Our customers build assembly and packing machines. They need a double-acting pneumatic cylinder with position sensors, to push, clamp or lift between two end positions.

1. Volume: 3,000 a year, all strokes of this size together. Design the 1.5 inch (38.1 mm) stroke first: never short, at most 1.4 mm over.
2. Force: push 825 N on 0.6 MPa shop air, and lift 60 kg in line. Working pressure up to 1.0 MPa, proof 1.5 MPa.
3. Speed: up to 1,000 mm/s. Absorb 3.4 J at each end without a hard knock (60 kg at 335 mm/s, or 6.3 kg at full speed, plus the moving parts), adjustable on the machine.
4. Side load: 30 N across the rod tip, fully out.
5. Room: at most 205 mm long with the rod in. The body, without fittings, adjusters and sensors, within a 65 mm circle. Everything but fittings and leads within 100 mm wide and 75 mm high, ports upward.
6. Mass: at most 1.3 kg with sensor leads.
7. Existing interfaces: 1/4 NPT ports; male 1/2-20 UNF rod end, 22.4 mm long. At both ends, a 30 mm locating boss 2 mm high, four 5/16-24 UNF holes on a 32 mm square, and two side pivots, 1/2-20 UNF with 16 mm shoulders seated 51 mm apart. Ports and pivots of both ends must line up.
8. Sensing: a signal at each end position, adjustable along the body and visible on the spot. Two-wire, 3 m leads. 24 V DC at 5 to 50 mA; older machines use 100 V AC to 25 mA or 200 V AC to 12.5 mA. Sensors to IP67.
9. Cost: at most 65 dollars to make, sensors included.
10. Maker: a pneumatics firm with its own machining and assembly. Regular suppliers cast, extrude, forge, stamp, mould, sinter, plate and build electronics.

The designer's answer:

**What the loads ask of the bore**

A 40 mm bore gives 754 N at 0.6 MPa, short of the 825 N. A 50 mm bore has 1,963 mm² and gives 1,178 N, so 30 % is left for friction and back pressure. Lifting 60 kg takes 589 N, half the push. With a 20 mm rod the pull is 1,649 mm² × 0.6 MPa = 990 N. Air acts directly on the piston, so there is no gearing. Throttles on the machine set the speed.

The rod is 20 mm because its end must hold a 12.7 mm thread. Across 18 mm spanner flats, 2.65 mm of steel remains beside that thread.

**A round body with one joint**

The usual layout is a tube between two heads, held by four tie rods. An M6 rod laid against a tube with a 2 mm wall puts its nut about 35 mm from the axis, or 70 mm across, outside the 65 mm circle. Thinner rods might squeeze in, but there would still be four rods, eight nuts and two tube joints to pay for. An extruded barrel with sensor slots also needs a joint at each end.

I make barrel and rear cover as one aluminium cup, 58 mm in diameter, with a front cover screwed in by M54 × 1. That leaves one joint and one gasket, which serves the cost aim. A forged cup saves metal: solid bar would lose the whole 50 mm bore, 74 mm deep, as chips. The 3,000 a year cover all strokes, so whether the forging tools pay has still to be costed. The forging stays a plain cup, and every working face is machined.

Steel is out for the barrel. It would screen a magnet from the sensors, and the barrel's 50 cm³ would add about 0.26 kg, which takes 1.1 kg past the limit.

The barrel wall is 4 mm, but the thread relief leaves 1.85 mm. Hoop stress there at proof is 1.5 × 54.3 / (2 × 1.85) = 22 MPa, low for 6061-T6. Proof thrust on the gasket's 54.3 mm seat is 3.5 kN. Tightening to 50 N m gives about 50 / (0.2 × 0.054) = 4.6 kN, so the joint stays shut.

**Making two ends line up**

A screwed cover stops wherever its thread happens to start, yet ports and pivots must line up. A clamp ring would solve this with another piece and more length. Instead, the front cover's flats and outer holes are milled while it is screwed into its own tube. The two stay a pair.

Each end must hold a port, a cushion adjuster and four mounting holes. Port and adjuster stand 30 degrees apart. With the port at the top, the adjuster's thread would cut into a mounting hole. I turn the port 10 degrees one way and the adjuster 20 degrees the other, and both clear.

**Stopping 3.4 J**

Rubber alone would have to stop the load in about 2 mm. At 1 m/s that means 250 m/s². An air cushion of about 11 mm brings it to 45 m/s². Doubling the cushion would add 11 mm at each end and use up the 205 mm.

A 24 mm brass ring on each side of the piston enters a floating lip seal and shuts the main exhaust. The trapped air leaves through a 3.3 mm hole and past an adjustable needle. On reversal the seal lifts and lets air back in. A urethane bumper takes what remains. Rings, bumpers, cushion seals and needles are the same at both ends, which doubles each batch and serves the cost aim.

The rear bleed hole is drilled from the end face and closed with a pressed 5 mm ball. This avoids a thin drill reaching down the whole barrel.

The trapped air acts on 1,511 mm². Stopping 3.4 J in 11 mm takes 309 N on average, on top of the drive. Pushing at 0.6 MPa, the mean cushion pressure is (1,178 + 309) / 1,511 = 0.98 MPa. Lowering 60 kg and 0.5 kg of moving parts with the rod pointing down, it is (1,178 + 594 + 309) / 1,511 = 1.38 MPa.

**Rod and piston**

The rod is C45 ground bar, hard chromed. An oil-filled sintered bronze bush, 12 mm long, guides it in the cover, and an acetal ring on the piston guides the other end. With the rod out they stand 44.3 mm apart, and the tip is 145.9 mm from the acetal ring. A 30 N side load puts 30 × 145.9 / 44.3 = 99 N on the bush, or 0.41 MPa.

An M12 × 1.25 nut clamps rings and piston against the rod's shoulder. At 25 N m it gives about 10.4 kN, against a greatest pull of 1.65 kN. The rod-end thread is a bought set screw, tightened on the floor of its hole. A damaged thread can then be replaced with heat, without a new rod.

The piston is turned aluminium and never touches the bore. Its acetal ring stands 0.2 mm proud of it.

**Sensing on DC and AC**

A solid-state sensor suits 24 V DC, but not the 100 and 200 V AC machines. A reed switch serves all three and needs only two wires. A magnet ring on the piston closes it through the aluminium. The reed's axis lies 6.6 mm from the magnet's rim.

Each reed sits on a small board with a lamp, a resistor and surge protection, in a moulded case filled with soft polyurethane. The resistor and surge parts aren't in the model yet, only the room for them. The resin seals the case, anchors the lead and spares the glass.

Switches above and below would make the cylinder 87 mm high. They go on the sides. A 12 mm stainless band holds each one, and one M4 screw clamps both band and case. Loosened, the band slides to the switching point.

**Bought parts and leads**

Seals, O-rings, magnet, ball, nuts, screws, reeds and lamps are bought. Each switch has its own 4 mm lead with a brown and a blue core. It leaves through an elastomer grommet, and its jacket ends 5 mm inside the case, in resin. The leads ship coiled under a tie, and plugs close the ports.

**Assembly and service**

1. Fit bush, seals and needle valves to the covers, and press in the ball.
2. Stack ring, bumper, piston, bumper and ring on the rod. Tighten nut and stud with threadlocker.
3. Slide both bands onto the tube, then the piston through a sleeve that shields its seal from the thread.
4. Screw in the paired cover at 50 to 70 N m until the flats lie in one plane, then add the rod nut.
5. Mount the switches and set them at the stroke ends.

A switch comes off with one screw. The rod, piston and cushion seals are reached by removing the rod nut and the front cover.

**Check against the brief**

- Stroke: met, 38.6 mm between bumpers. The limits are 38.1 and 39.5 mm, which leaves 0.5 mm below and 0.9 mm above for tolerances.
- Push and payload: met, 1,178 N at 0.6 MPa for the 825 N, and at least 990 N for the 589 N lift. In the last 11 mm the full push returns only as the cushion bleeds.
- Pressure: met by calculation for the barrel, 22 MPa at the thread relief, where 6061-T6 yields at about 240 MPa. The 1 mm web between front port and bush seat is backed by the bush; the proof test must confirm it.
- Speed: to be tested. The front port opens only partly into its cavity, because the bush seat takes the rest. At least 24 mm² is open, so air leaves at up to 69 m/s.
- Cushion: not shown at 0.6 MPa, where the peak must stay below proof. Lowering 60 kg, the mean alone is 1.38 of the 1.5 MPa, so the peak must be worked out, then tested. Missed at 1.0 MPa: the mean cushion pressure would be 1.5 MPa on a level push, which is the proof pressure, and 1.9 MPa when lowering 60 kg. Tube, front cover, their screwed joint, the needle valves, the pressed ball and the cushion seals must therefore be worked out for the peak at 1.0 MPa with 60 kg, and proof tested above it. The barrel has strength in hand, with 1.9 × 54.3 / (2 × 1.85) = 28 MPa at the mean, but the joint may need more torque, set before the pair is milled.
- Side load: met at 0.41 MPa on the bush, at up to 1 m/s; oil-filled bronze takes about 1.8 MPa × m/s. Wear to be tested.
- Room: met. Length 182.7 of 205 mm, body 58 of 65 mm, width 87 of 100 mm, height about 66 of 75 mm with the needles fully open.
- Mass: met, about 1.1 of 1.3 kg with leads.
- Interfaces: met, drawn to the brief's sizes, with pivot seats 55 − 2 × 2 = 51 mm apart, and with ports and pivots lined up by pair milling.
- Sensing: adjustment met. The lamp is in place, but the resistor and surge parts must still be added to the board. The leads are cut to 3 m. Switching, AC insulation and IP67 to be tested.
- Cost: not costed. The single joint and the shared end pieces serve it, as does the forged cup if its tools pay. All pieces, sensors and assembly must be priced against the 65 dollars before release.

One trade-off remains. Tube and front cover can only be replaced as a pair.

Nothing holds a lifted load once the air is dumped, and 60 kg could fall on someone. For lifting, the machine must have a pilot-operated check valve with a hand vent, screwed straight into the port whose air carries the load, to shut that air in. Instructions packed with each cylinder must demand it, and have the load propped and that air let out before a fitting or the front cover is loosened; they are still to be added. The valve adds to the machine's cost, and the buyer has yet to agree to it. How fast the load sinks by leakage, and whether the valve passes enough air for full speed, have to be tested; work beneath the load still needs a prop.

The parts in the model that follows are not yet proved for the cushion's peak, at 0.6 or at 1.0 MPa. That holds up the cylinder's release.

design.py (build123d, millimetres) builds the pieces and their assembly, and ends with product, the parts list, where each made piece names the folder of its shop programs. Its other words: bodies: what moves as one, the first standing still; joins: how the copies of a body hold; joints: a tree, each at 0 in the pose drawn; after: joints that move first; holds_by: the pair that keeps a setting, or hand, or load; loose: taken away before the rest moves; flexible: thin and springy; stops: copies that meet at the end of a range; cables: drawn only; order: each copy with the way it comes from, and how far; show: about six seconds of the product at work; stands: false if it is held, hung or bolted down; mounted: what a wall, door or bench holds; comes_out: pulls right out; in_place: wound, tied or threaded where it sits; carries: the load of its use; yearly: how many are made in a year; spec: the ratings, loads, sizes and flows of such a product; drives: what moves each axis; tools: tool points with their payload. Part 1 of 2:

FILE: design.py
"""Round-body air cylinder, 50 mm bore by 1.5 inch stroke, with air cushions and two banded reed switches."""

import math
from collections import namedtuple

from build123d import *


# Round pieces stand along z. On the cylinder, z runs from the front face to the rear,
# and angles run from the top toward the near side.
Thread = namedtuple("Thread", "d pitch core")
INCH = 25.4
UNF_1_2 = Thread(12.7, INCH / 20, 11.5)  # 1/2-20 UNF: rod end and pivot seats
UNF_5_16 = Thread(7.94, INCH / 24, 6.9)  # 5/16-24 UNF: mounting holes
NPT_1_4 = Thread(13.1, INCH / 18, 11.4)  # 1/4 NPT ports, ASME B1.20.1: the tap cuts the 1 in 16 taper, 13.62 at the mouth; drawn plain, at its size 8 mm down
M54 = Thread(54, 1, 53)  # M54 x 1: cover in tube; the two are milled as a matched pair
M12 = Thread(12, 1.25, 10.8)  # M12 x 1.25: piston nut
M8 = Thread(8, 0.75, 7.2)  # M8 x 0.75: retainer in cover
M5 = Thread(5, 0.5, 4.5)  # M5 x 0.5: needle
M4 = Thread(4, 0.7, 3.3)  # band screw, tightened to 0.8 N m
EDGE = 0.5  # edge break and lead-in
FINE_EDGE, THREAD_LEAD = 0.3, 0.8
SEAL_LEAD = 20  # degrees of each cone that a seal enters

# Body
BORE, ROD_D, STROKE = 50, 20, 1.5 * INCH
BODY_D, BODY_L = 58, 90 + STROKE
BODY_R = BODY_D / 2
COVER_L, COVER_FLATS = 26, 55
BOSS_D, BOSS_H = 30, 2  # locating boss at each end
FRONT_WALL, REAR_WALL = 35, 28.5  # outer face to inner face
TUBE_L = BODY_L - COVER_L
TUBE_BORE = BORE + 0.06  # as honed; 50 H9 and Ra 0.4 at most once hard anodised and polished
TUBE_DEPTH = TUBE_L - REAR_WALL
RUNOUT_D, RUNOUT_L = 50.6, 3  # the hone runs out here, behind the wear ring's travel
RUNOUT = (TUBE_DEPTH - EDGE - RUNOUT_L, TUBE_DEPTH - EDGE)
MOUTH_D, MOUTH_L, MOUTH_LEAD_D = 54.3, 3.4, 55.3  # gasket seat in the tube; its cone opens wider than the thickest gasket
MOUTH_LEAD_L = (MOUTH_LEAD_D - MOUTH_D) / 2 / math.tan(math.radians(SEAL_LEAD))
TUBE_THREAD_END, TUBE_RELIEF_END = 8.1, 9.6
LEAD_L = (M54.core - TUBE_BORE) / 2 / math.tan(math.radians(SEAL_LEAD))  # the piston seal's cone opens to the thread's core
GASKET_D, GASKET_CORD, GASKET_W = 51.9, 1.5, 2  # groove of the tube gasket, a 50 mm ring stretched by 4 %
GASKET_LAND = 1.2  # keeps the gasket off the shoulder and beyond the tube's cone
GASKET_Z = COVER_L + GASKET_LAND

# What both covers have
PORT_ANGLE, NEEDLE_ANGLE = -10, 20
Stations = namedtuple("Stations", "port needle pivot")  # measured from the end face
FRONT, REAR = Stations(14, 18, 13), Stations(12, 17, 12)
NPT_HAND_TIGHT, NPT_WRENCH = 5.8, 4.2  # a fitting enters by L1 and L3
NPT_PROJECTION = 8.5  # of a short taper tap beyond the L1 ring
PORT_THREAD_L = NPT_HAND_TIGHT + NPT_PROJECTION  # to the tap's tip; above its two lead threads, 11.5 is full thread
PORT_DEPTH, PORT_MOUTH_D = 16.5, 14.4  # the tap drill opens into the cavity and is the enlarged throat
PIVOT_D, PIVOT_SINK = 16, 2  # a pivot seat in each flat
PIVOT_THREAD_L, PIVOT_DEPTH = 9.3, 11.5
MOUNT_PITCH, MOUNT_THREAD_L, MOUNT_DEPTH = 32, 16, 18
DRILL_POINT = 140
CAVITY_D, CAVITY_REAR = 28, 4  # cushion cavity and the wall left behind the rear one
CAVITY_R = CAVITY_D / 2
CUSHION_GROOVE_D, CUSHION_GROOVE_W, CUSHION_LAND = 34, 5, 1.5
FRONT_CUSHION_GROOVE = (FRONT_WALL - CUSHION_LAND - CUSHION_GROOVE_W, FRONT_WALL - CUSHION_LAND)
REAR_CUSHION_GROOVE = (TUBE_DEPTH + CUSHION_LAND, TUBE_DEPTH + CUSHION_LAND + CUSHION_GROOVE_W)
SPOT_D, SPOT_R = 12, 28.3  # spot face under the valve, and its radius on the cover
VALVE_GLAND_D, VALVE_GLAND_L = 8.6, 1.5
VALVE_THREAD_L, VALVE_CORE_L = 6.5, 7.7
CHAMBER_D, VALVE_DEPTH = 5, 9.1  # the needle's chamber is narrow, to keep a wall to the port
SEAT_D, SEAT_END = 2.5, 13.5  # needle seat, through to the cavity
BLEED_D, BLEED_R = 3.3, 21.1  # bleed hole from the inner face to the needle's chamber
BALL_D, BALL_SEAT_D, BALL_SEAT_L = 5, 4.93, 4.5  # the rear one is drilled from the end face, and shut by a ball in a reamed seat
BALL_DRILL_D, BALL_DRILL_L = 4.8, 5
BALL_Z = BODY_L - BALL_DRILL_L + math.sqrt(BALL_D**2 - BLEED_D**2) / 2  # it stops on the bleed hole's rim

# Rod guide
LIP_D = 21
ROD_GROOVE_D, ROD_GROOVE_W, ROD_GROOVE_Z = 27, 4.6, -1
BUSH_D, BUSH_L, BUSH_Z, BUSH_PRESS = 23, 12, 4.4, 0.05
CAVITY_FRONT = BUSH_Z + BUSH_L  # the seat holds the bush over its whole length
BUSH_BORE = ROD_D + BUSH_PRESS  # 20 E7, which closes to H7 in its seat
BUSH_CHAMFER, BUSH_LAND = 0.3, 0.15

# Rod
ROD_OUT, STUD_OUT = 52.6, 22.4  # tip from the front face with the rod in; length of the thread
ROD_GROUND = ROD_D - 0.07  # 20 f7 once chromed
ROD_FLATS, ROD_FLAT_L, ROD_CHAMFER, ROD_SPIN = 18, 7.5, 1, 45
STUD_L, DOG_D, DOG_L, SOCKET_FLATS, SOCKET_DEPTH = 1.75 * INCH, 8.7, 3.2, INCH / 4, 6  # half dog set screw, ASME B18.3
STUD_IN = STUD_L - STUD_OUT  # the dog is tightened on the hole's flat floor
STUD_THREAD_L = STUD_L - DOG_L - (UNF_1_2.d - DOG_D) / 2
ROD_THREAD_L = 20
NUT_FLATS, NUT_H, NUT_SPIN = 0.75 * INCH, 7.9, 52
TAIL_D, TAIL_PLAY, CENTRE_D = M12.d, 0.04, 4
TAIL_THREAD_L, TAIL_RELIEF_D, TAIL_RELIEF_L = 8.5, 10.2, 2
PISTON_NUT_FLATS, PISTON_NUT_H, TAIL_OUT = 18, 6, 1.5  # the nut passes through the cushion seal

# Piston
PISTON_D, PISTON_L = 49.4, 22
Groove = namedtuple("Groove", "z w d")  # middle, width, root diameter
SEAL_GROOVE, MAGNET_GROOVE, WEAR_GROOVE = Groove(4.5, 4.2, 41), Groove(10.8, 5.2, 40), Groove(17.7, 5, 47)
PISTON_GLAND_D, PISTON_GLAND_L, PISTON_CORD = 14.4, 2, 1.5
PISTON_SEAL_H, PISTON_SEAL_W = 5.3, 3.4
MAGNET_D, MAGNET_W = 48.6, 5
WEAR_D, WEAR_W, WEAR_GAP = 49.8, 4.8, 1.5
BUMPER_D, BUMPER_T, BUMPER_VENTS, VENT_W, VENT_DEPTH = 38, 2, 4, 3, 0.6
RING_D, RING_L, RING_NECK_D = 24, 17.5, 20
RING_NOSE_D, RING_NOSE_L = 21, 3  # finds the cushion seal wherever that floats
PISTON_Z = BODY_L - REAR_WALL - BUMPER_T - PISTON_L  # front face, with the rod in
TRAVEL = PISTON_Z - BUMPER_T - FRONT_WALL  # bumper to bumper; it lies inside the stroke's tolerance of +1.4/0
ROD_Z = STUD_OUT - ROD_OUT  # shoulder under the nut
ROD_L, STACK_L = PISTON_Z - RING_L - ROD_Z, PISTON_L + 2 * RING_L
ROD_END = ROD_L + STACK_L + PISTON_NUT_H + TAIL_OUT
TAIL_RELIEF = (ROD_END - TAIL_THREAD_L - TAIL_RELIEF_L, ROD_END - TAIL_THREAD_L)  # inside the rear ring, so that the nut clamps any stack

# Cushion valve: z runs outward from the spot face
RETAINER_FLATS, RETAINER_HEAD = 10, 2.2
RETAINER_L, RETAINER_NECK_D = 5.6, 7
RETAINER_BORE, RETAINER_BORE_END = 5.4, -0.8
LOCK_FLATS, LOCK_H = 7, 2.5
NEEDLE_TOP, SLOT_W, SLOT_DEPTH = 8.7, 0.6, 1.2
NEEDLE_OPEN = 0.5  # set one turn off its seat
COLLAR_D, COLLAR_Z, COLLAR_L = 5.3, -5.4, 3.1  # keeps the needle from being screwed out
NEEDLE_GROOVE_D, NEEDLE_GROOVE_W, VALVE_CORD = 3.8, 1.5, 1
NEEDLE_NECK_D, NEEDLE_NECK_L = 4.2, 0.9
STEM_D, CONE_L = 3.3, 3  # the cone is as wide as the seat at half its length
TIP_D, TIP_Z = 2 * SEAT_D - STEM_D, NEEDLE_OPEN - VALVE_DEPTH - CONE_L / 2
NEEDLE_LIFT = RETAINER_BORE_END - COLLAR_Z - COLLAR_L
VALVE_SPINS = ((30, 25, 5), (5, 58, -60))  # retainer, lock nut and slot of each valve

# Port plug
PLUG_FLANGE_D, PLUG_FLANGE_T, PLUG_STEP_D, PLUG_BORE, PLUG_FLOOR_D = 15.8, 1.1, 12, 10.6, 9.6
PLUG_L, PLUG_FLOOR = 7.5, 0.9
PLUG_ROOT_D, PLUG_TIP_D = NPT_1_4.core + 0.6, NPT_1_4.core - 0.3  # wedges on the crests of the port's thread
PULL_R, PULL_W, PULL_T, PULL_H = 6.6, 3.8, 1.1, 5
PLUG_SPINS = (165, -70)

# Band clamp
BAND_W, BAND_T, BAND_BEND, BAND_LAND, BAND_END = 12, 0.4, 0.8, 0.5, 43.4
BAND_Z, BAND_ANGLE = (35, 93.8), (90, -90)
SCREW_R, SCREW_HOLE = 38, 4.5
PLATE_T, PLATE_FROM, PLATE_TO, PLATE_CORNER, PLATE_COLLAR = 1.5, 29.8, 43, 1.5, 1.5
SCREW_L, SCREW_HEAD_D, SCREW_HEAD_H, WASHER_T = 16, 7, 2.6, 1
LUG_PAD_W, CLAMP_GAP = 9, 0.6  # the gap lets the screw draw the band tight
TAB_Y = (LUG_PAD_W + CLAMP_GAP) / 2
BAND_D = BODY_D - 0.08
BEND_R = BAND_D / 2 + BAND_T + BAND_BEND
BAND_OPEN = math.degrees(math.asin((TAB_Y + BAND_T + BAND_BEND) / math.hypot(BEND_R, BAND_LAND)) + math.atan2(BAND_LAND, BEND_R))
TAB_FROM = BEND_R * math.cos(math.radians(BAND_OPEN)) + BAND_LAND * math.sin(math.radians(BAND_OPEN))
AXIS_Z = BAND_D / 2 + BAND_T

# Switch: x runs from the lug to the grommet, z outward from the barrel
CASE_L, CASE_W, CASE_H, CASE_PARTING, CASE_DRAFT = 33, 12, 14.5, 7, 2
CASE_STEP = 0.15  # seam along each side, at the parting line
LUG_L, LUG_W, LUG_BEVEL, CASE_BEVEL = 13.3, 8.4, 1.2, 0.6
LUG_HOLE_X, LUG_HOLE_Z, LUG_HOLE_D, LUG_PAD_D = 6.5, SCREW_R - BODY_R, 4.1, 7.5
LUG_DIMPLE_D, LUG_DIMPLE = 4.5, 1
LAMP_X, LAMP_D, DISH_D, DISH_DEPTH = 17.8, 3, 7, 0.6
CASE_WALL, CASE_ROOF, LEDGE, ROOM_X = 1.1, 1.6, 0.4, 10
LUG_POCKET_H, LUG_SLOT_W = 5.4, 1.6  # core-outs in the lug
LAMP_Z, LAMP_FLANGE_D, LAMP_FLANGE_T, LAMP_H, LAMP_SLEEVE_D = 9.1, 3.8, 1, 5.2, 5.2
LAMP_PITCH, LEG_D = 2.54, 0.5
BOARD_Z, BOARD_T, BOARD_PLAY, BOARD_HOLE = 3.2, 0.8, 0.25, 0.8
BOARD_FROM, BOARD_TO, RESIN_Z = 5.2, 30.6, 0.2
POUR_X, POUR_Y, TONGUE_W = 25, -2.9, 3  # resin enters by a notch at the grommet's end; air leaves on both sides of a tongue at the lug's end
REED_X, REED_PITCH, REED_D, REED_L, REED_Z = 16.6, 20, 2.3, 14, 1.9  # its leads are bent 2.4 from the glass
WIRE_X, WIRE_PITCH, WIRE_HOLE, SOLDER_D, SOLDER_H = 23, 4.4, 1, 1.4, 0.7
Chip = namedtuple("Chip", "x y angle length width")  # a part on the board, and the room that it takes
CHOKE, RESISTOR = Chip(26, 2.4, 0, 3.2, 1.7), Chip(18.6, -3.1, 0, 2.7, 1.3)
ZENER, ABSORBER = Chip(20.2, 0, -90, 3, 1.7), Chip(28.9, 0, -90, 4.2, 2.2)
CHIP_H = 1.4
GROMMET_Z, GROMMET_L, GROMMET_D, GROMMET_TIP_D = 9, 6.5, 7.6, 6.2
GROMMET_NECK_D, GROMMET_FLANGE_D, GROMMET_FLANGE_T = 5.8, 6.8, 1
GROMMET_NECK_L, GROMMET_SQUEEZE = CASE_WALL + LEDGE, 0.2  # on the lead, and again in the wall
LEAD_CABLE_D, CORE_D = 4, 1.22
JACKET_X, CORE_Y = 28, 0.7  # the jacket ends in the resin, which anchors it

# Hank of leads: x runs along it, from the tie
HANK_AT, HANK_ANGLE = (-66, -29), -42
TIE_A, TIE_B, TIE_T, TIE_W = 15.8, 10.2, 1.2, 4.8  # half axes inside the strap
TIE_HEAD, TIE_HEAD_Y = (8, 8.5, 5.5), -3
Loop = namedtuple("Loop", "reach across lean")  # the bight at one end of a turn
BACK_LOOPS = [Loop(*row) for row in ((78, -17, 52), (80, -12, 50), (77, -7, 46), (79, -3, 43), (74, 2, 39), (70, 6, 35), (73, 10, 31), (62, 14, 27))]
FORE_LOOPS = [Loop(*row) for row in ((79, -18, 42), (85, -15, 41), (84, -10, 39), (79, -6, 36), (81, -1, 34), (77, 3, 31), (78, 7, 28), (72, 11, 25))]
LOOP_R = 16

UP = (Align.CENTER, Align.CENTER, Align.MIN)
DOWN = (Align.CENTER, Align.CENTER, Align.MAX)
FLIP = Rot(180, 0, 0)
GROMMET_SEAT = Pos(CASE_L, 0, GROMMET_Z) * Rot(0, 90, 0)


def half_section(*points):
    """The (radius, z) outline of a turned shape."""
    with BuildSketch(Plane.XZ) as section:
        Polygon(*points, align=None)
    return section.sketch


def radial(angle, z, r):
    """A place on the cylinder whose z points outward and whose x points to the front."""
    return Rot(0, 0, angle) * Pos(r, 0, z) * Rot(0, 90, 0)


def on_bleed(z):
    """A place on the line of the bleed holes."""
    return Rot(0, 0, NEEDLE_ANGLE) * Pos(BLEED_R, 0, z)


def sink(d, depth):
    """A flat-bottomed hole at each current location."""
    Cylinder(d / 2, depth, align=DOWN, mode=Mode.SUBTRACT)


def point_length(d):
    return d / 2 / math.tan(math.radians(DRILL_POINT / 2))


def drill(d, depth):
    """A hole that ends in the drill's point."""
    sink(d, depth)
    with Locations((0, 0, -depth)):
        Cone(0, d / 2, point_length(d), align=DOWN, mode=Mode.SUBTRACT)


def countersink(d):
    """A 90 degree lead-in that is d across at the face."""
    Cone(0, d / 2, d / 2, align=DOWN, mode=Mode.SUBTRACT)


def crowned_hexagon(flats, height):
    """A hexagon on z = 0 with 30 degree chamfers on its corners."""
    corner = flats / math.sqrt(3)
    drop = (corner - flats / 2) * math.tan(math.radians(30))
    with BuildPart() as hexagon:
        with BuildSketch():
            RegularPolygon(corner, 6)
        extrude(amount=height)
        crown = half_section((0, 0), (flats / 2, 0), (corner, drop), (corner, height - drop), (flats / 2, height), (0, height))
        revolve(crown, Axis.Z, mode=Mode.INTERSECT)
    return hexagon.part


def cover_features(face, inward, stations):
    """Flats, pivot seats, port, valve seat and mounting holes of the cover whose end face is at z = face."""
    port, needle, pivot = (face + inward * s for s in stations)
    with Locations(*(radial(side, face + inward * COVER_L / 2, COVER_FLATS / 2) for side in (90, -90))):
        Box(COVER_L, BODY_D, BODY_D - COVER_FLATS, align=UP, mode=Mode.SUBTRACT)
    with Locations(*(radial(side, pivot, COVER_FLATS / 2) for side in (90, -90))):
        sink(PIVOT_D, PIVOT_SINK)
        sink(UNF_1_2.d, PIVOT_THREAD_L)
        sink(UNF_1_2.core, PIVOT_DEPTH)
        countersink(PIVOT_D + 2 * FINE_EDGE)
    with Locations(radial(PORT_ANGLE, port, BODY_R)):
        sink(NPT_1_4.d, PORT_THREAD_L)
        sink(NPT_1_4.core, PORT_DEPTH)
        countersink(PORT_MOUTH_D)
    with Locations(radial(NEEDLE_ANGLE, needle, SPOT_R)):
        Cylinder(SPOT_D / 2, BODY_R - SPOT_R + 1, align=UP, mode=Mode.SUBTRACT)
        sink(VALVE_GLAND_D, VALVE_GLAND_L)
        sink(M8.d, VALVE_THREAD_L)
        sink(M8.core, VALVE_CORE_L)
        sink(CHAMBER_D, VALVE_DEPTH)
        sink(SEAT_D, SPOT_R - SEAT_END)
        countersink(VALVE_GLAND_D + 2 * FINE_EDGE)
    outward = Rot(90 + 90 * inward, 0, 0)
    with Locations(Pos(0, 0, face) * outward), GridLocations(MOUNT_PITCH, MOUNT_PITCH, 2, 2):
        sink(UNF_5_16.d, MOUNT_THREAD_L)
        drill(UNF_5_16.core, MOUNT_DEPTH)
        countersink(UNF_5_16.d + 2 * FINE_EDGE)


def groove(z0, z1, d0, d1):
    """Cuts a square groove between two heights and two diameters."""
    revolve(half_section((d0 / 2, z0), (d1 / 2, z0), (d1 / 2, z1), (d0 / 2, z1)), Axis.Z, mode=Mode.SUBTRACT)


# Turned outlines of the covers, as (radius, z), from the piston's side to the end face.
TUBE_OUTSIDE = [(BODY_R - FINE_EDGE, 0), (BODY_R, FINE_EDGE), (BODY_R, TUBE_L - EDGE), (BODY_R - EDGE, TUBE_L),
                (BOSS_D / 2, TUBE_L), (BOSS_D / 2, TUBE_L + BOSS_H - EDGE), (BOSS_D / 2 - EDGE, TUBE_L + BOSS_H)]
TUBE_INSIDE = [(MOUTH_LEAD_D / 2, 0), (MOUTH_D / 2, MOUTH_LEAD_L), (MOUTH_D / 2, MOUTH_L), (M54.d / 2, MOUTH_L), (M54.d / 2, TUBE_RELIEF_END),
               (M54.core / 2, TUBE_RELIEF_END), (TUBE_BORE / 2, TUBE_RELIEF_END + LEAD_L), (TUBE_BORE / 2, TUBE_DEPTH),
               (CAVITY_R + EDGE, TUBE_DEPTH), (CAVITY_R, TUBE_DEPTH + EDGE), (CAVITY_R, TUBE_L - CAVITY_REAR)]
COVER_OUTSIDE = [(M54.d / 2 - THREAD_LEAD, FRONT_WALL), (M54.d / 2, FRONT_WALL - THREAD_LEAD), (M54.d / 2, COVER_L), (BODY_R - FINE_EDGE, COVER_L),
                 (BODY_R, COVER_L - FINE_EDGE), (BODY_R, EDGE), (BODY_R - EDGE, 0), (BOSS_D / 2, 0), (BOSS_D / 2, EDGE - BOSS_H), (BOSS_D / 2 - EDGE, -BOSS_H)]
COVER_INSIDE = [(CAVITY_R + EDGE, FRONT_WALL), (CAVITY_R, FRONT_WALL - EDGE), (CAVITY_R, CAVITY_FRONT), (BUSH_D / 2 + FINE_EDGE, CAVITY_FRONT),
                (BUSH_D / 2, CAVITY_FRONT - EDGE), (BUSH_D / 2, BUSH_Z), (LIP_D / 2, BUSH_Z), (LIP_D / 2, FINE_EDGE - BOSS_H), (LIP_D / 2 + FINE_EDGE, -BOSS_H)]


def to_axis(outline):
    """The half section between an outline and the axis."""
    return half_section((0, outline[0][1]), *outline, (0, outline[-1][1]))


def make_tube_cover():
    """Barrel and rear cover in one; z = 0 is the mouth."""
    with BuildPart() as tube:
        revolve(to_axis(TUBE_OUTSIDE), Axis.Z)
        revolve(to_axis(TUBE_INSIDE), Axis.Z, mode=Mode.SUBTRACT)
        groove(TUBE_THREAD_END, TUBE_RELIEF_END, BORE, MOUTH_D)
        groove(*RUNOUT, BORE, RUNOUT_D)
        groove(*REAR_CUSHION_GROOVE, RING_D, CUSHION_GROOVE_D)
        cover_features(TUBE_L, -1, REAR)
        with Locations(on_bleed(TUBE_L)):
            sink(BLEED_D, REAR_WALL)
            sink(BALL_DRILL_D, BALL_DRILL_L)
            sink(BALL_SEAT_D, BALL_SEAT_L)
            countersink(BALL_SEAT_D + 2 * FINE_EDGE)
    return tube.part


def make_rod_cover():
    """Front cover; z = 0 is the mounting face."""
    with BuildPart() as cover:
        revolve(to_axis(COVER_OUTSIDE), Axis.Z)
        revolve(to_axis(COVER_INSIDE), Axis.Z, mode=Mode.SUBTRACT)
        groove(GASKET_Z, GASKET_Z + GASKET_W, GASKET_D, BODY_D)
        groove(ROD_GROOVE_Z, ROD_GROOVE_Z + ROD_GROOVE_W, ROD_D, ROD_GROOVE_D)
        groove(*FRONT_CUSHION_GROOVE, RING_D, CUSHION_GROOVE_D)
        cover_features(0, 1, FRONT)
        with Locations(on_bleed(FRONT_WALL)):
            sink(BLEED_D, FRONT_WALL - FRONT.needle)
    return cover.part


def make_rod_bush():
    """Oil-filled bronze bush."""
    with BuildPart() as bush:
        outer, inner = (BUSH_D + BUSH_PRESS) / 2, BUSH_BORE / 2
        end = [(inner, BUSH_CHAMFER), (inner + BUSH_LAND, BUSH_CHAMFER), (inner + BUSH_LAND + BUSH_CHAMFER, 0),
               (outer - BUSH_LAND - BUSH_CHAMFER, 0), (outer - BUSH_LAND, BUSH_CHAMFER), (outer, BUSH_CHAMFER)]
        revolve(half_section(*end, *((r, BUSH_L - z) for r, z in reversed(end))), Axis.Z)
    return bush.part


def make_piston_rod():
    """z = 0 is the shoulder under the rod nut. The tail carries the piston between its cushion rings, and ends in the piston nut's thread."""
    rod, tail = ROD_GROUND / 2, (TAIL_D - TAIL_PLAY) / 2
    tip = [(tail, ROD_END - THREAD_LEAD), (tail - THREAD_LEAD, ROD_END), (CENTRE_D / 2, ROD_END), (0, ROD_END - CENTRE_D / 2 / math.tan(math.radians(30)))]
    with BuildPart() as piston_rod:
        revolve(half_section((0, 0), (rod - EDGE, 0), (rod, ROD_CHAMFER), (rod, ROD_L - FINE_EDGE), (rod - FINE_EDGE, ROD_L), (tail, ROD_L), *tip), Axis.Z)
        groove(*TAIL_RELIEF, TAIL_RELIEF_D, ROD_D)
        with Locations(*(radial(side, ROD_FLAT_L / 2, ROD_FLATS / 2) for side in (0, 180))):
            Box(ROD_FLAT_L, ROD_D, ROD_D - ROD_FLATS, align=UP, mode=Mode.SUBTRACT)
        with Locations(FLIP):
            sink(UNF_1_2.d, ROD_THREAD_L)
            sink(UNF_1_2.core, STUD_IN)
            countersink(UNF_1_2.d + 2 * FINE_EDGE)
    return piston_rod.part


def make_rod_stud():
    """1/2-20 UNF set screw."""
    thread, dog = UNF_1_2.d / 2, DOG_D / 2
    with BuildPart() as stud:
        revolve(to_axis([(thread - ROD_CHAMFER, 0), (thread, ROD_CHAMFER), (thread, STUD_THREAD_L), (dog, STUD_L - DOG_L),
                         (dog, STUD_L - FINE_EDGE), (dog - FINE_EDGE, STUD_L)]), Axis.Z)
        with BuildSketch():
            RegularPolygon(SOCKET_FLATS / 2, 6, major_radius=False)
        extrude(amount=SOCKET_DEPTH, mode=Mode.SUBTRACT)
    return stud.part


def make_bleed_ball():
    """Shuts the outer end of the rear bleed hole."""
    with BuildPart() as ball:
        Sphere(BALL_D / 2)
    return ball.part


def make_piston():
    """z = 0 is the front face."""
    with BuildPart() as piston:
        Cylinder(PISTON_D / 2, PISTON_L, align=UP)
        Hole(TAIL_D / 2)
        with Locations(FLIP):
            sink(PISTON_GLAND_D, PISTON_GLAND_L)
        rims = piston.edges().filter_by(GeomType.CIRCLE).group_by(Axis.Z)
        chamfer(rims[0] + rims[-1], FINE_EDGE)
        for z, w, d in (SEAL_GROOVE, MAGNET_GROOVE, WEAR_GROOVE):
            groove(z - w / 2, z + w / 2, d, BORE)
    return piston.part


def make_cushion_ring():
    """z = 0 bears on the piston; the neck holds the bumper."""
    bore, neck, ring = TAIL_D / 2, RING_NECK_D / 2, RING_D / 2
    with BuildPart() as cushion:
        revolve(half_section((bore + FINE_EDGE, 0), (neck - FINE_EDGE, 0), (neck, FINE_EDGE), (neck, BUMPER_T), (ring, BUMPER_T), (ring, RING_L - RING_NOSE_L),
                             (RING_NOSE_D / 2, RING_L), (bore + FINE_EDGE, RING_L), (bore, RING_L - FINE_EDGE), (bore, FINE_EDGE)), Axis.Z)
    return cushion.part


def make_bumper():
    """Urethane ring; its vents let air reach the whole piston at the start of a stroke."""
    with BuildPart() as bumper:
        with BuildSketch():
            Circle(BUMPER_D / 2)
            Circle(RING_NECK_D / 2, mode=Mode.SUBTRACT)
        extrude(amount=BUMPER_T)
        with Locations((0, 0, BUMPER_T)), PolarLocations((BUMPER_D + RING_NECK_D) / 4, BUMPER_VENTS):
            Box(BUMPER_D / 2, VENT_W, VENT_DEPTH, align=DOWN, mode=Mode.SUBTRACT)
    return bumper.part


def make_wear_ring():
    """Split guide ring."""
    with BuildPart() as ring:
        with BuildSketch():
            Circle(WEAR_D / 2)
            Circle(WEAR_GROOVE.d / 2, mode=Mode.SUBTRACT)
            with Locations((WEAR_D / 2, 0)):
                Rectangle(WEAR_W, WEAR_GAP, mode=Mode.SUBTRACT)
        extrude(amount=WEAR_W / 2, both=True)
    return ring.part


def make_magnet():
    """Split ring of rubber-bonded ferrite."""
    with BuildPart() as magnet:
        with BuildSketch():
            Circle(MAGNET_D / 2)
            Circle(MAGNET_GROOVE.d / 2, mode=Mode.SUBTRACT)
            with Locations((MAGNET_D / 2, 0)):
                Rectangle(MAGNET_D / 2, EDGE, mode=Mode.SUBTRACT)
        extrude(amount=MAGNET_W / 2, both=True)
    return magnet.part


def make_piston_seal():
    """Oval double-acting seal, at its free section."""
    with BuildPart() as seal:
        with BuildSketch(Plane.XZ), Locations(((SEAL_GROOVE.d + TUBE_BORE) / 4, 0)):
            SlotOverall(PISTON_SEAL_H, PISTON_SEAL_W)
        revolve(axis=Axis.Z)
    return seal.part


def make_rod_seal():
    """U-cup with a wiper lip, at its free size; the pressure is on +z."""
    rod, wall, w = ROD_D / 2, ROD_GROOVE_D / 2, ROD_GROOVE_W
    with BuildPart() as seal:
        revolve(half_section((rod + 0.4, 0), (wall - 0.2, 0), (wall - 0.2, 2), (wall + 0.25, w - 0.7), (wall - 0.6, w - 0.3), (wall - 1.4, 2.3), (rod + 1.4, 2.3),
                             (rod + 0.6, w - 0.3), (rod - 0.3, w - 0.7), (rod + 0.5, 1.2), (rod - 0.3, -0.5), (rod + 0.1, -0.8)), Axis.Z)
    return seal.part


def make_cushion_seal():
    """Floating check seal: its back (z = 0) shuts on the groove's wall, its notches pass incoming air."""
    ring, back, w = RING_D / 2, CUSHION_GROOVE_D / 2 - 0.6, CUSHION_GROOVE_W - 0.4
    with BuildPart() as seal:
        revolve(half_section((ring + 0.5, 0), (back, 0), (back, w), (back - 2, w), (back - 2.4, 1.8), (ring + 1.4, 1.8), (ring + 0.3, w - 0.6), (ring - 0.6, w - 1.1)), Axis.Z)
        with Locations((0, 0, w)), PolarLocations(back - 1, 6):
            Box(3, 4, 1.2, align=DOWN, mode=Mode.SUBTRACT)
    return seal.part


def make_o_ring(bore, cord):
    with BuildPart() as ring:
        Torus((bore + cord) / 2, cord / 2)
    return ring.part


def make_nut(flats, height, thread):
    hexagon = crowned_hexagon(flats, height)
    with BuildPart() as nut:
        add(hexagon)
        Hole(thread.d / 2)
    return nut.part


def make_needle_retainer():
    """z = 0 bears on the spot face."""
    thread, neck = M8.d / 2, RETAINER_NECK_D / 2
    corner = RETAINER_FLATS / math.sqrt(3)
    with BuildPart() as retainer:
        with BuildSketch():
            RegularPolygon(corner, 6)
        extrude(amount=RETAINER_HEAD)
        crown = half_section((RETAINER_FLATS / 2, RETAINER_HEAD), (RETAINER_FLATS / 2 + 1, RETAINER_HEAD), (RETAINER_FLATS / 2 + 1, RETAINER_HEAD - EDGE))
        revolve(crown, Axis.Z, mode=Mode.SUBTRACT)
        revolve(half_section((0, 0), (neck, 0), (neck, -VALVE_GLAND_L), (thread, -VALVE_GLAND_L), (thread, EDGE - RETAINER_L), (thread - EDGE, -RETAINER_L), (0, -RETAINER_L)), Axis.Z)
        Hole(M5.d / 2)
        with Locations(Pos(0, 0, -RETAINER_L) * FLIP):
            sink(RETAINER_BORE, RETAINER_L + RETAINER_BORE_END)
            countersink(RETAINER_BORE + 2 * FINE_EDGE)
    return retainer.part


def make_cushion_needle():
    """As set, with z = 0 at the spot face."""
    stem, collar, thread, top = STEM_D / 2, COLLAR_D / 2, M5.d / 2, COLLAR_Z + COLLAR_L
    with BuildPart() as needle:
        revolve(half_section((0, TIP_Z), (TIP_D / 2, TIP_Z), (stem, TIP_Z + CONE_L), (stem, COLLAR_Z), (collar, COLLAR_Z), (collar, top), (thread, top),
                             (thread, NEEDLE_TOP - EDGE), (thread - EDGE, NEEDLE_TOP), (0, NEEDLE_TOP)), Axis.Z)
        groove(COLLAR_Z + (COLLAR_L - NEEDLE_GROOVE_W) / 2, COLLAR_Z + (COLLAR_L + NEEDLE_GROOVE_W) / 2, NEEDLE_GROOVE_D, M8.d)
        groove(top, top + NEEDLE_NECK_L, NEEDLE_NECK_D, M8.d)
        with Locations((0, 0, NEEDLE_TOP)):
            Box(M8.d, SLOT_W, SLOT_DEPTH, align=DOWN, mode=Mode.SUBTRACT)
    return needle.part


def make_port_plug():
    """Tapered shipping plug; z = 0 is under the flange."""
    flange, step, bore = PLUG_FLANGE_D / 2, PLUG_STEP_D / 2, PLUG_BORE / 2
    with BuildPart() as plug:
        revolve(half_section((0, -PLUG_L), (PLUG_TIP_D / 2, -PLUG_L), (PLUG_ROOT_D / 2, 0), (flange, 0), (flange - 0.1, PLUG_FLANGE_T),
                             (step, PLUG_FLANGE_T), (step - 0.1, EDGE), (bore, EDGE), (PLUG_FLOOR_D / 2, PLUG_FLOOR - PLUG_L), (0, PLUG_FLOOR - PLUG_L)), Axis.Z)
        fillet(plug.edges().filter_by(GeomType.CIRCLE).filter_by_position(Axis.Z, -PLUG_L, PLUG_FLOOR - PLUG_L + 0.1), EDGE)
        fillet(plug.edges().filter_by(GeomType.CIRCLE).filter_by_position(Axis.Z, -0.1, 0.1).sort_by(SortBy.RADIUS)[0], FINE_EDGE)
        with BuildSketch(Plane.XY.offset(PLUG_FLANGE_T)), Locations((PULL_R, 0)):
            SlotOverall(PULL_W, PULL_T, rotation=90)
        extrude(amount=PULL_H, taper=1)
    return plug.part


def make_band():
    """Strip round the barrel, open toward +x, with a tab on each side of the switch's lug."""
    middle, a = (BAND_D + BAND_T) / 2, math.radians(BAND_OPEN)
    leaves = Vector(middle * math.cos(a), middle * math.sin(a))
    heading = Vector(math.sin(a), -math.cos(a))
    with BuildPart() as band:
        with BuildSketch():
            with BuildLine():
                CenterArc((0, 0), middle, BAND_OPEN, 180 - BAND_OPEN)
                land = Line(leaves, leaves + heading * BAND_LAND)
                bend = JernArc(land @ 1, heading, BAND_BEND + BAND_T / 2, 90 - BAND_OPEN)
                Line(bend @ 1, (BAND_END, TAB_Y + BAND_T / 2))
            trace(line_width=BAND_T)
            mirror(about=Plane.XZ)
        extrude(amount=BAND_W / 2, both=True)
        with Locations(Pos(SCREW_R, 0, 0) * Rot(90, 0, 0)):
            Cylinder(SCREW_HOLE / 2, BODY_D, mode=Mode.SUBTRACT)
    return band.part


def plate_outline():
    with BuildSketch() as outline, Locations(((PLATE_FROM + PLATE_TO) / 2 - SCREW_R, 0)):
        RectangleRounded(PLATE_TO - PLATE_FROM, BAND_W, PLATE_CORNER)
    return outline.sketch


def make_band_plate():
    """Stiffens the tab under the screw's head; the hole is at the origin."""
    with BuildPart() as plate:
        extrude(plate_outline(), PLATE_T)
        Hole(SCREW_HOLE / 2)
    return plate.part


def make_band_nut_plate():
    """Stiffens the other tab, and takes the screw in a drawn and tapped collar."""
    with BuildPart() as plate:
        extrude(plate_outline(), PLATE_T)
        Cylinder((M4.d + PLATE_T) / 2, PLATE_T + PLATE_COLLAR, align=UP)
        Hole(M4.d / 2)
    return plate.part


def make_band_screw():
    with BuildPart() as screw:
        Cylinder(SCREW_HEAD_D / 2, SCREW_HEAD_H, align=UP)
        fillet(screw.edges().sort_by(Axis.Z)[-1], 1.5)
        Cylinder(M4.d / 2, SCREW_L, align=DOWN)
        chamfer(screw.edges().sort_by(Axis.Z)[0], EDGE)
        for plane in (Plane.XZ, Plane.YZ):
            with BuildSketch(plane):
                Polygon((-2.2, SCREW_HEAD_H), (-0.6, 0.6), (0.6, 0.6), (2.2, SCREW_HEAD_H), align=None)
            extrude(amount=0.45, both=True, mode=Mode.SUBTRACT)
    return screw.part


def make_spring_washer():
    with BuildPart() as washer:
        Cylinder(SCREW_HEAD_D / 2, WASHER_T, align=UP)
        Hole(M4.d / 2 + 0.05)
        with Locations((SCREW_HEAD_D / 2, 0, 0)):
            Box(M4.d, EDGE, 2 * WASHER_T, mode=Mode.SUBTRACT)
    return washer.part


def case_plan(z, inset=0, start=0, bevel=False, narrow=0):
    """The outline of the case at a height, or of its room when set in from the walls."""
    lug, side, step, end = LUG_W / 2 - inset, CASE_W / 2 - inset - narrow, LUG_L + inset, CASE_L - inset
    corners = [(step, side - LUG_BEVEL), (step + LUG_BEVEL, side), (end - CASE_BEVEL, side), (end, side - CASE_BEVEL)] if bevel else [(step, side), (end, side)]
    half = [(start, lug), (step, lug), *corners]
    with BuildSketch(Plane.XY.offset(z)) as plan:
        Polygon(*((x, -y) for x, y in half), *reversed(half), align=None)
    return plan.sketch


def case_skin():
    """The outside of the case, drafted both ways from its parting line."""
    with BuildPart() as skin:
        extrude(case_plan(CASE_PARTING, bevel=True, narrow=CASE_STEP), CASE_H - CASE_PARTING, taper=CASE_DRAFT)
        extrude(case_plan(CASE_PARTING, bevel=True), -CASE_PARTING, taper=CASE_DRAFT)
        chamfer(skin.faces().sort_by(Axis.Z)[-1].edges(), FINE_EDGE)
        with Locations(Pos(LUG_HOLE_X, 0, LUG_HOLE_Z) * Rot(90, 0, 0)):
            Cylinder(LUG_PAD_D / 2, LUG_PAD_W)
    return skin.part


def case_room():
    """All that is hollow from the barrel's side: the well for board and potting, the room above it and the lug's core-outs."""
    wall = CASE_WALL + LEDGE
    with BuildPart() as room:
        extrude(case_plan(0, CASE_WALL, CASE_WALL), BOARD_Z + BOARD_T, taper=1)
        extrude(case_plan(0, wall, ROOM_X), CASE_H - CASE_ROOF, taper=0.6)
        fillet(room.faces().sort_by(Axis.Z)[-1].edges(), EDGE)
        for length, height in ((ROOM_X - 2 * wall, LUG_POCKET_H), (LUG_SLOT_W, CASE_H - CASE_ROOF)):
            with BuildSketch(), Locations((wall + length / 2, 0)):
                RectangleRounded(length, LUG_W - 2 * wall, EDGE)
            extrude(amount=height, taper=0.6)
        with Locations((LAMP_X, 0, LAMP_Z + LAMP_FLANGE_T)):
            Cone(LAMP_SLEEVE_D / 2 - 0.1, LAMP_SLEEVE_D / 2, CASE_H - LAMP_Z, align=UP, mode=Mode.SUBTRACT)
    return room.part


def make_switch_case():
    skin, room = case_skin(), case_room()
    with BuildPart() as case:
        add(skin)
        add(room, mode=Mode.SUBTRACT)
        with Locations(Pos(LUG_HOLE_X, 0, LUG_HOLE_Z) * Rot(90, 0, 0)):
            Cylinder(LUG_HOLE_D / 2, CASE_W, mode=Mode.SUBTRACT)
        with Locations(GROMMET_SEAT):
            sink(GROMMET_NECK_D, 2 * GROMMET_NECK_L)
        with Locations((LUG_HOLE_X, 0, CASE_H)):
            Cone(LUG_DIMPLE_D / 2 - 0.2, LUG_DIMPLE_D / 2, LUG_DIMPLE, align=DOWN, mode=Mode.SUBTRACT)
        with Locations((LAMP_X, 0, CASE_H)):
            Cone(DISH_D / 2 - 1.5, DISH_D / 2, DISH_DEPTH, align=DOWN, mode=Mode.SUBTRACT)
            sink(LAMP_D + 0.1, CASE_H - LAMP_Z)
    return case.part


LAMP_LEGS = [(LAMP_X, side * LAMP_PITCH / 2) for side in (-1, 1)]
REED_LEGS = [(REED_X + side * REED_PITCH / 2, 0) for side in (-1, 1)]
WIRE_PADS = [(WIRE_X, side * WIRE_PITCH / 2) for side in (-1, 1)]


def core_ends(x, y):
    """A core runs from its pad to the end of the jacket."""
    return (x, y, BOARD_Z + BOARD_T), (JACKET_X, math.copysign(CORE_Y, y), GROMMET_Z)


def make_switch_board():
    """Bare board; it leaves the room of its parts open at both ends."""
    inset = CASE_WALL + BOARD_PLAY
    tongue, side, step = TONGUE_W / 2, CASE_W / 2 - inset, LUG_L + inset
    with BuildPart() as board:
        with BuildSketch():
            Polygon((BOARD_FROM, -tongue), (step, -tongue), (step, -side), (POUR_X, -side), (POUR_X, POUR_Y), (BOARD_TO, POUR_Y),
                    (BOARD_TO, side), (step, side), (step, tongue), (BOARD_FROM, tongue), align=None)
        extrude(amount=BOARD_T)
        fillet(board.edges().filter_by(Axis.Z), EDGE)
        with Locations(*LAMP_LEGS, *REED_LEGS):
            Hole(BOARD_HOLE / 2)
        with Locations(*WIRE_PADS):
            Hole(WIRE_HOLE / 2)
    return board.part


def make_lamp():
    """3 mm LED on long legs; z = 0 is under its flange."""
    with BuildPart() as lamp:
        Cylinder(LAMP_D / 2, LAMP_H, align=UP)
        fillet(lamp.edges().sort_by(Axis.Z)[-1], LAMP_D / 2 - 0.1)
        Cylinder(LAMP_FLANGE_D / 2, LAMP_FLANGE_T, align=UP)
        with GridLocations(0, LAMP_PITCH, 1, 2):
            Cylinder(LEG_D / 2, LAMP_Z - BOARD_Z + EDGE, align=DOWN)
    return lamp.part


def make_reed():
    """Glass reed capsule along x, with its leads bent up through the board."""
    half, top = REED_PITCH / 2, BOARD_Z + BOARD_T + EDGE - REED_Z
    with BuildPart() as reed:
        Cylinder(REED_D / 2, REED_L, rotation=(0, 90, 0))
        fillet(reed.edges().filter_by(GeomType.CIRCLE), EDGE)
        with BuildLine(Plane.XZ) as leads:
            FilletPolyline((-half, top), (-half, 0), (half, 0), (half, top), radius=0.6)
        with BuildSketch(Plane.XY.offset(top)), Locations((-half, 0)):
            Circle(LEG_D / 2)
        sweep(path=leads.line)
    return reed.part


def make_potting():
    """Soft resin that fills and seals the case, round the board, its parts and the end of the lead; it yields round the reed's glass."""
    room = case_room()
    inside = [(make_switch_board(), Pos(0, 0, BOARD_Z)), (make_reed(), Pos(REED_X, 0, REED_Z)), (make_lamp(), Pos(LAMP_X, 0, LAMP_Z))]
    with BuildPart() as potting:
        add(room)
        split(bisect_by=Plane.XY.offset(RESIN_Z))
        for piece, place in inside:
            with Locations(place):
                add(piece, mode=Mode.SUBTRACT)
        for chip in (CHOKE, RESISTOR, ZENER, ABSORBER):
            with Locations(Pos(chip.x, chip.y, BOARD_Z + BOARD_T) * Rot(0, 0, chip.angle)):
                Box(chip.length, chip.width, CHIP_H, align=UP, mode=Mode.SUBTRACT)
        with Locations(GROMMET_SEAT):
            sink(GROMMET_FLANGE_D, GROMMET_NECK_L + GROMMET_FLANGE_T)
            sink(LEAD_CABLE_D, CASE_L - JACKET_X)
        with Locations(*((x, y, BOARD_Z + BOARD_T / 2) for x, y in REED_LEGS + LAMP_LEGS + WIRE_PADS)):
            Cylinder(SOLDER_D / 2, BOARD_T + 2 * SOLDER_H, mode=Mode.SUBTRACT)
        for x, y in WIRE_PADS:
            with BuildLine() as route:
                Spline(*core_ends(x, y), tangents=((0, 0, 1), (1, 0, 0)))
            with BuildSketch(Plane.XY.offset(BOARD_Z + BOARD_T)), Locations((x, y)):
                Circle(CORE_D / 2 + 0.05)
            sweep(path=route.line, mode=Mode.SUBTRACT)
    return potting.part


def make_grommet():
    """Strain relief; z = 0 lies on the case's end wall."""
    bore, neck, flange = (LEAD_CABLE_D - GROMMET_SQUEEZE) / 2, (GROMMET_NECK_D + GROMMET_SQUEEZE) / 2, GROMMET_FLANGE_D / 2
    back = -GROMMET_NECK_L - GROMMET_FLANGE_T
    with BuildPart() as grommet:
        revolve(half_section((bore, back), (neck - FINE_EDGE, back), (flange, -GROMMET_NECK_L - FINE_EDGE), (flange, -GROMMET_NECK_L), (neck, -GROMMET_NECK_L), (neck, 0), (GROMMET_D / 2, 0),
                             (GROMMET_TIP_D / 2, GROMMET_L), (bore, GROMMET_L)), Axis.Z)
        fillet(grommet.edges().group_by(Axis.Z)[-1].sort_by(SortBy.RADIUS)[-1], EDGE)
    return grommet.part


def make_cable_tie():
    """Strap drawn tight round the hank, which runs along x."""
    length, width, height = TIE_HEAD
    with BuildPart() as tie:
        with BuildSketch(Plane.YZ):
            Ellipse(TIE_A + TIE_T, TIE_B + TIE_T)
            Ellipse(TIE_A, TIE_B, mode=Mode.SUBTRACT)
        extrude(amount=TIE_W / 2, both=True)
        with BuildSketch(Plane.XY.offset(TIE_B)), Locations((0, TIE_HEAD_Y)):
            RectangleRounded(length, width, 1)
        extrude(amount=height, taper=4)
        with Locations((0, TIE_HEAD_Y - 1, TIE_B + height)):
            Box(TIE_W + 0.4, 2 * TIE_T, height / 2, align=DOWN, mode=Mode.SUBTRACT)
    return tie.part


# Where things stand
CYLINDER = Location(Plane((0, 0, AXIS_Z), x_dir=(0, 0, 1), z_dir=(1, 0, 0)))
HANK = Pos(*HANK_AT, TIE_B + TIE_T) * Rot(0, 0, HANK_ANGLE)


def along(z, spin=0):
    return CYLINDER * Pos(0, 0, z) * Rot(0, 0, spin)


PORTS = [CYLINDER * radial(PORT_ANGLE, z, BODY_R) for z in (FRONT.port, BODY_L - REAR.port)]
VALVES = [CYLINDER * radial(NEEDLE_ANGLE, z, SPOT_R) for z in (FRONT.needle, BODY_L - REAR.needle)]
BANDS = [along(z, angle) for z, angle in zip(BAND_Z, BAND_ANGLE)]
# Each clamp has z along its screw, toward the head: below the near switch, above the far one.
CLAMPS = [band * Pos(SCREW_R, 0, 0) * Rot(-90, 0, 0) for band in BANDS]
SWITCHES = [band * Pos(BODY_R, CLAMP_GAP / 2, 0) * Rot(0, 90, 0) * Rot(0, 0, turn) * Pos(-LUG_HOLE_X, 0, 0) for band, turn in zip(BANDS, (180, 0))]


def spot(place, x=0, y=0, z=0):
    return [round(v, 3) for v in (place * Pos(x, y, z)).position]


def way(place, x=0, y=0, z=0):
    return [round(v, 4) for v in ((place * Pos(x, y, z)).position - place.position).normalized()]


def hank_turns(inset):
    """One lead's turns through the tie, leaning on each other at both ends; the second lead lies inside the first."""
    points, count = [], len(BACK_LOOPS)
    a, b, r = TIE_A - LEAD_CABLE_D / 2 - inset - 0.2, TIE_B - LEAD_CABLE_D / 2 - inset - 0.2, LOOP_R - inset
    for k in reversed(range(count)):
        round_tie = math.pi * (count - k - 0.5) / count
        for end, (reach, y, lean) in ((-1, BACK_LOOPS[k]), (1, FORE_LOOPS[k])):
            points.append(((0, a * math.cos(round_tie), end * b * math.sin(round_tie)), (end, 0, 0)))
            cos, sin = math.cos(math.radians(lean)), math.sin(math.radians(lean))
            x = end * (reach - LOOP_R - LEAD_CABLE_D / 2)
            z = LOOP_R * sin + LEAD_CABLE_D / 2 - TIE_B - TIE_T
            points.append(((x, y + end * r * cos, z + end * r * sin), (end, 0, 0)))
            points.append(((x + end * r, y, z), (0, -end * cos, -end * sin)))
            points.append(((x, y - end * r * cos, z - end * r * sin), (-end, 0, 0)))
    points.append(((12, -a, -b), (-1, 0.3, 0)))
    return [["body", spot(HANK, *at), way(HANK, *heading)] for at, heading in points]


def lead(switch, run, inset):
    """A switch's lead: out through the grommet, along its run, and into the hank."""
    inside = [["body", spot(switch, x, 0, GROMMET_Z), way(switch, x=1)] for x in (JACKET_X, CASE_L + GROMMET_L)]
    return {"d": LEAD_CABLE_D, "finish": "#cfd2cc plastic", "through": inside + [["body", list(at), list(heading)] for at, heading in run] + hank_turns(inset)}


def core(switch, pad, colour):
    start, end = core_ends(*pad)
    return {"d": CORE_D, "finish": colour + " plastic", "through": [["body", spot(switch, *start), way(switch, z=1)], ["body", spot(switch, *end), way(switch, x=1)]]}

# Each lead's way from its grommet to the hank, as (point, heading).
NEAR_RUN = [((72, -37, 21), (-0.1, 0.1, -1)), ((58, -37.5, 5), (-1, -0.15, -0.25)), ((33, -41, 2), (-1, 0, 0)), ((-8, -33, 2), (-1, 0.15, 0)), ((-35, -29, 4), (-1, 0.1, 0.1))]
FAR_RUN = [((35, 35, 21), (-1, -0.2, -0.5)), ((4, 23, 3), (-1, -0.8, -0.25)), ((-7, 0, 2), (-0.2, -1, 0)), ((-17, -24, 4), (-0.7, -1, 0.2)), ((-40, -33, 8), (-1, 0.3, 0.1))]

if __name__ == "__main__":
    ring, bumper, cushion_seal = make_cushion_ring(), make_bumper(), make_cushion_seal()
    retainer, needle, lock_nut = make_needle_retainer(), make_cushion_needle(), make_nut(LOCK_FLATS, LOCK_H, M5)
    needle_seal, retainer_gasket, plug = make_o_ring(3.5, VALVE_CORD), make_o_ring(RETAINER_NECK_D, VALVE_CORD), make_port_plug()
    band, plate, nut_plate, screw, washer = make_band(), make_band_plate(), make_band_nut_plate(), make_band_screw(), make_spring_washer()
    case, board, lamp, reed, potting, grommet = make_switch_case(), make_switch_board(), make_lamp(), make_reed(), make_potting(), make_grommet()
    piston_faces = (along(PISTON_Z) * FLIP, along(PISTON_Z + PISTON_L))
    assembly = Compound(children=[
        along(COVER_L) * make_tube_cover(),  # Tube cover-1
        along(0) * make_rod_cover(),  # Rod cover-1
        along(GASKET_Z + GASKET_W / 2) * make_o_ring(GASKET_D, GASKET_CORD),  # Tube gasket-1
        along(BUSH_Z) * make_rod_bush(),  # Rod bush-1
        along(ROD_GROOVE_Z) * make_rod_seal(),  # Rod seal-1
        CYLINDER * on_bleed(BALL_Z) * make_bleed_ball(),  # Bleed ball-1
        along(FRONT_CUSHION_GROOVE[0]) * cushion_seal,  # Cushion seal-1
        along(COVER_L + REAR_CUSHION_GROOVE[1]) * FLIP * cushion_seal,  # Cushion seal-2
        along(ROD_Z, ROD_SPIN) * make_piston_rod(),  # Piston rod-1
        along(-ROD_OUT) * make_rod_stud(),  # Rod stud-1
        along(ROD_Z - NUT_H, NUT_SPIN - 30) * make_nut(NUT_FLATS, NUT_H, UNF_1_2),  # Rod nut-1
        along(PISTON_Z) * make_piston(),  # Piston-1
        along(PISTON_Z + PISTON_L + RING_L) * make_nut(PISTON_NUT_FLATS, PISTON_NUT_H, M12),  # Piston nut-1
        along(PISTON_Z + PISTON_GLAND_L / 2) * make_o_ring(TAIL_D, PISTON_CORD),  # Piston gasket-1
        along(PISTON_Z + SEAL_GROOVE.z) * make_piston_seal(),  # Piston seal-1
        along(PISTON_Z + MAGNET_GROOVE.z) * make_magnet(),  # Magnet-1
        along(PISTON_Z + WEAR_GROOVE.z) * make_wear_ring(),  # Wear ring-1
        *[face * ring for face in piston_faces],  # Cushion ring
        *[face * bumper for face in piston_faces],  # Bumper
        *[valve * Rot(0, 0, spins[0]) * retainer for valve, spins in zip(VALVES, VALVE_SPINS)],  # Needle retainer
        *[valve * Pos(0, 0, -VALVE_GLAND_L / 2) * retainer_gasket for valve in VALVES],  # Retainer gasket
        *[valve * Rot(0, 0, spins[2]) * needle for valve, spins in zip(VALVES, VALVE_SPINS)],  # Cushion needle
        *[valve * Pos(0, 0, COLLAR_Z + COLLAR_L / 2) * needle_seal for valve in VALVES],  # Needle seal
        *[valve * Pos(0, 0, RETAINER_HEAD) * Rot(0, 0, spins[1]) * lock_nut for valve, spins in zip(VALVES, VALVE_SPINS)],  # Lock nut
        *[port * Rot(0, 0, spin) * plug for port, spin in zip(PORTS, PLUG_SPINS)],  # Port plug
        *[place * band for place in BANDS],  # Band
        *[clamp * Pos(0, 0, TAB_Y + BAND_T) * plate for clamp in CLAMPS],  # Band plate
        *[clamp * FLIP * Pos(0, 0, TAB_Y + BAND_T) * nut_plate for clamp in CLAMPS],  # Band nut plate
        *[clamp * Pos(0, 0, TAB_Y + BAND_T + PLATE_T) * washer for clamp in CLAMPS],  # Spring washer
        *[clamp * Pos(0, 0, TAB_Y + BAND_T + PLATE_T + WASHER_T) * screw for clamp in CLAMPS],  # Band screw
        *[switch * case for switch in SWITCHES],  # Switch case
        *[switch * Pos(0, 0, BOARD_Z) * board for switch in SWITCHES],  # Switch board
        *[switch * Pos(LAMP_X, 0, LAMP_Z) * lamp for switch in SWITCHES],  # Lamp
        *[switch * Pos(REED_X, 0, REED_Z) * reed for switch in SWITCHES],  # Reed
        *[switch * potting for switch in SWITCHES],  # Potting
        *[switch * GROMMET_SEAT * grommet for switch in SWITCHES],  # Grommet
        HANK * make_cable_tie(),  # Cable tie-1
    ])


def threaded(thread, male, z0, z1, place=Location()):
    return {"male": male, "d": thread.d, "pitch": round(thread.pitch, 3), "from": spot(place, z=z0), "to": spot(place, z=z1)}


def cover_threads(port, needle):
    return [threaded(NPT_1_4, False, 0, -PORT_THREAD_L, radial(PORT_ANGLE, port, BODY_R)),
            threaded(M8, False, -VALVE_GLAND_L, -VALVE_THREAD_L, radial(NEEDLE_ANGLE, needle, SPOT_R))]


def valve_steps(n):
    return [{"group": f"needle {n}", "steps": [{"put": [f"Cushion needle-{n}"]}, {"put": [f"Needle seal-{n}"], "from": [-v for v in NEEDLE_OUT], "travel": 10}]},
            {"group": f"valve {n}", "steps": [{"put": [f"Needle retainer-{n}"]},
                                              {"put": [f"Retainer gasket-{n}"], "from": [-v for v in NEEDLE_OUT], "travel": 8},
                                              {"put": [f"@needle {n}"], "from": [-v for v in NEEDLE_OUT], "travel": 18},
                                              {"put": [f"Lock nut-{n}"], "from": NEEDLE_OUT, "travel": 10}]}]


def switch_steps(n):
    switch, clamp = SWITCHES[n - 1], CLAMPS[n - 1]
    return [{"group": f"board {n}", "steps": [{"put": [f"Switch board-{n}"]},
                                              {"put": [f"Lamp-{n}"], "from": way(switch, z=1), "travel": 6},
                                              {"put": [f"Reed-{n}"], "from": way(switch, z=-1), "travel": 6}]},
            {"group": f"switch {n}", "steps": [{"put": [f"Switch case-{n}"]},
                                               {"put": [f"Grommet-{n}"], "from": way(switch, x=1), "travel": 6},
                                               {"put": [f"@board {n}"], "from": way(switch, z=-1), "travel": 18},
                                               {"put": [f"Potting-{n}"], "in_place": "poured"}]},  # at the board's notch, under vacuum
            {"group": f"band {n}", "steps": [{"put": [f"Band-{n}"]},
                                             {"put": [f"Band plate-{n}"], "from": way(clamp, z=1), "travel": 6},
                                             {"put": [f"Band nut plate-{n}"], "from": way(clamp, z=-1), "travel": 6}]},
            {"group": f"screw {n}", "steps": [{"put": [f"Band screw-{n}"]}, {"put": [f"Spring washer-{n}"], "from": way(clamp, z=-1), "travel": 18}]}]


def mounting_steps(n):
    return [{"put": [f"@switch {n}"], "from": way(SWITCHES[n - 1], z=1), "travel": 18},
            {"put": [f"@screw {n}"], "from": way(CLAMPS[n - 1], z=1), "travel": 20}]


FORWARD, REARWARD = [-1, 0, 0], [1, 0, 0]
NEEDLE_OUT, PORT_OUT = way(VALVES[0], z=1), way(PORTS[0], z=1)
ENDS = ((1, "front"), (2, "rear"))
ANODISED, NICKEL, YELLOW_ZINC = "#e2e4df anodised aluminium", "nickel", "#c9b545 zinc steel"
PISTON_AREA = math.pi * BORE**2 / 4
CUSHION_TRAVEL = 11  # from the ring entering its seal to the end of the stroke
TURNS = 360 / M5.pitch  # degrees of the needle for each millimetre
FITTING_IN = NPT_HAND_TIGHT + NPT_WRENCH

# Ratings. Payload and speed are separate maxima, and the machine's throttles keep load and speed within the cushions' energy.
PAYLOAD_KG, TOP_SPEED, CUSHION_JOULES, MOVING_KG = 60, 1000, 3.4, 0.5
LOADED_SPEED = round(1000 * math.sqrt(2 * CUSHION_JOULES / (PAYLOAD_KG + MOVING_KG)))  # 335 mm/s with the whole payload
FAST_PAYLOAD_KG = round(2 * CUSHION_JOULES / (TOP_SPEED / 1000) ** 2 - MOVING_KG, 1)  # 6.3 kg at the top speed
# The payload runs on the machine's own guide, or hangs in line with the rod. Across the rod, the bush takes a twentieth of the greatest push.
GUIDE_SPAN = FRONT_WALL + BUMPER_T + WEAR_GROOVE.z - (BUSH_Z + BUSH_L / 2)
SIDE_LOAD = round(PISTON_AREA / 20 * GUIDE_SPAN / (ROD_OUT + PISTON_Z + WEAR_GROOVE.z))  # 30 N at the tip, with the rod out

product = {
    "name": "Round-body air cylinder, 50 x 38.1, with air cushions and two reed switches",
    "yearly": 3000,  # this bore with air cushions, all strokes together
    "pieces": {
        "Tube cover": {"folder": "tube_cover", "material": "aluminium 6061-T6", "finish": ANODISED,
                       "threads": [threaded(M54, False, MOUTH_L, TUBE_THREAD_END), *cover_threads(TUBE_L - REAR.port, TUBE_L - REAR.needle)]},
        "Rod cover": {"folder": "rod_cover", "material": "aluminium 6061-T6", "finish": ANODISED,
                      "threads": [threaded(M54, True, GASKET_Z + GASKET_W, FRONT_WALL), *cover_threads(FRONT.port, FRONT.needle)]},
        "Rod bush": {"folder": "rod_bush", "material": "sintered bronze", "finish": "bronze"},
        "Piston rod": {"folder": "piston_rod", "material": "steel C45", "finish": "chrome",
                       "threads": [threaded(UNF_1_2, False, 0, ROD_THREAD_L), threaded(M12, True, ROD_END - TAIL_THREAD_L, ROD_END)]},
        "Piston": {"folder": "piston", "material": "aluminium 6061-T6", "finish": "aluminium"},
        "Cushion ring": {"folder": "cushion_ring", "material": "brass C360", "finish": "brass"},
        "Bumper": {"folder": "bumper", "material": "TPU", "finish": "#d8c27a plastic"},
        "Wear ring": {"folder": "wear_ring", "material": "acetal (POM)", "finish": "white plastic", "flexible": True},
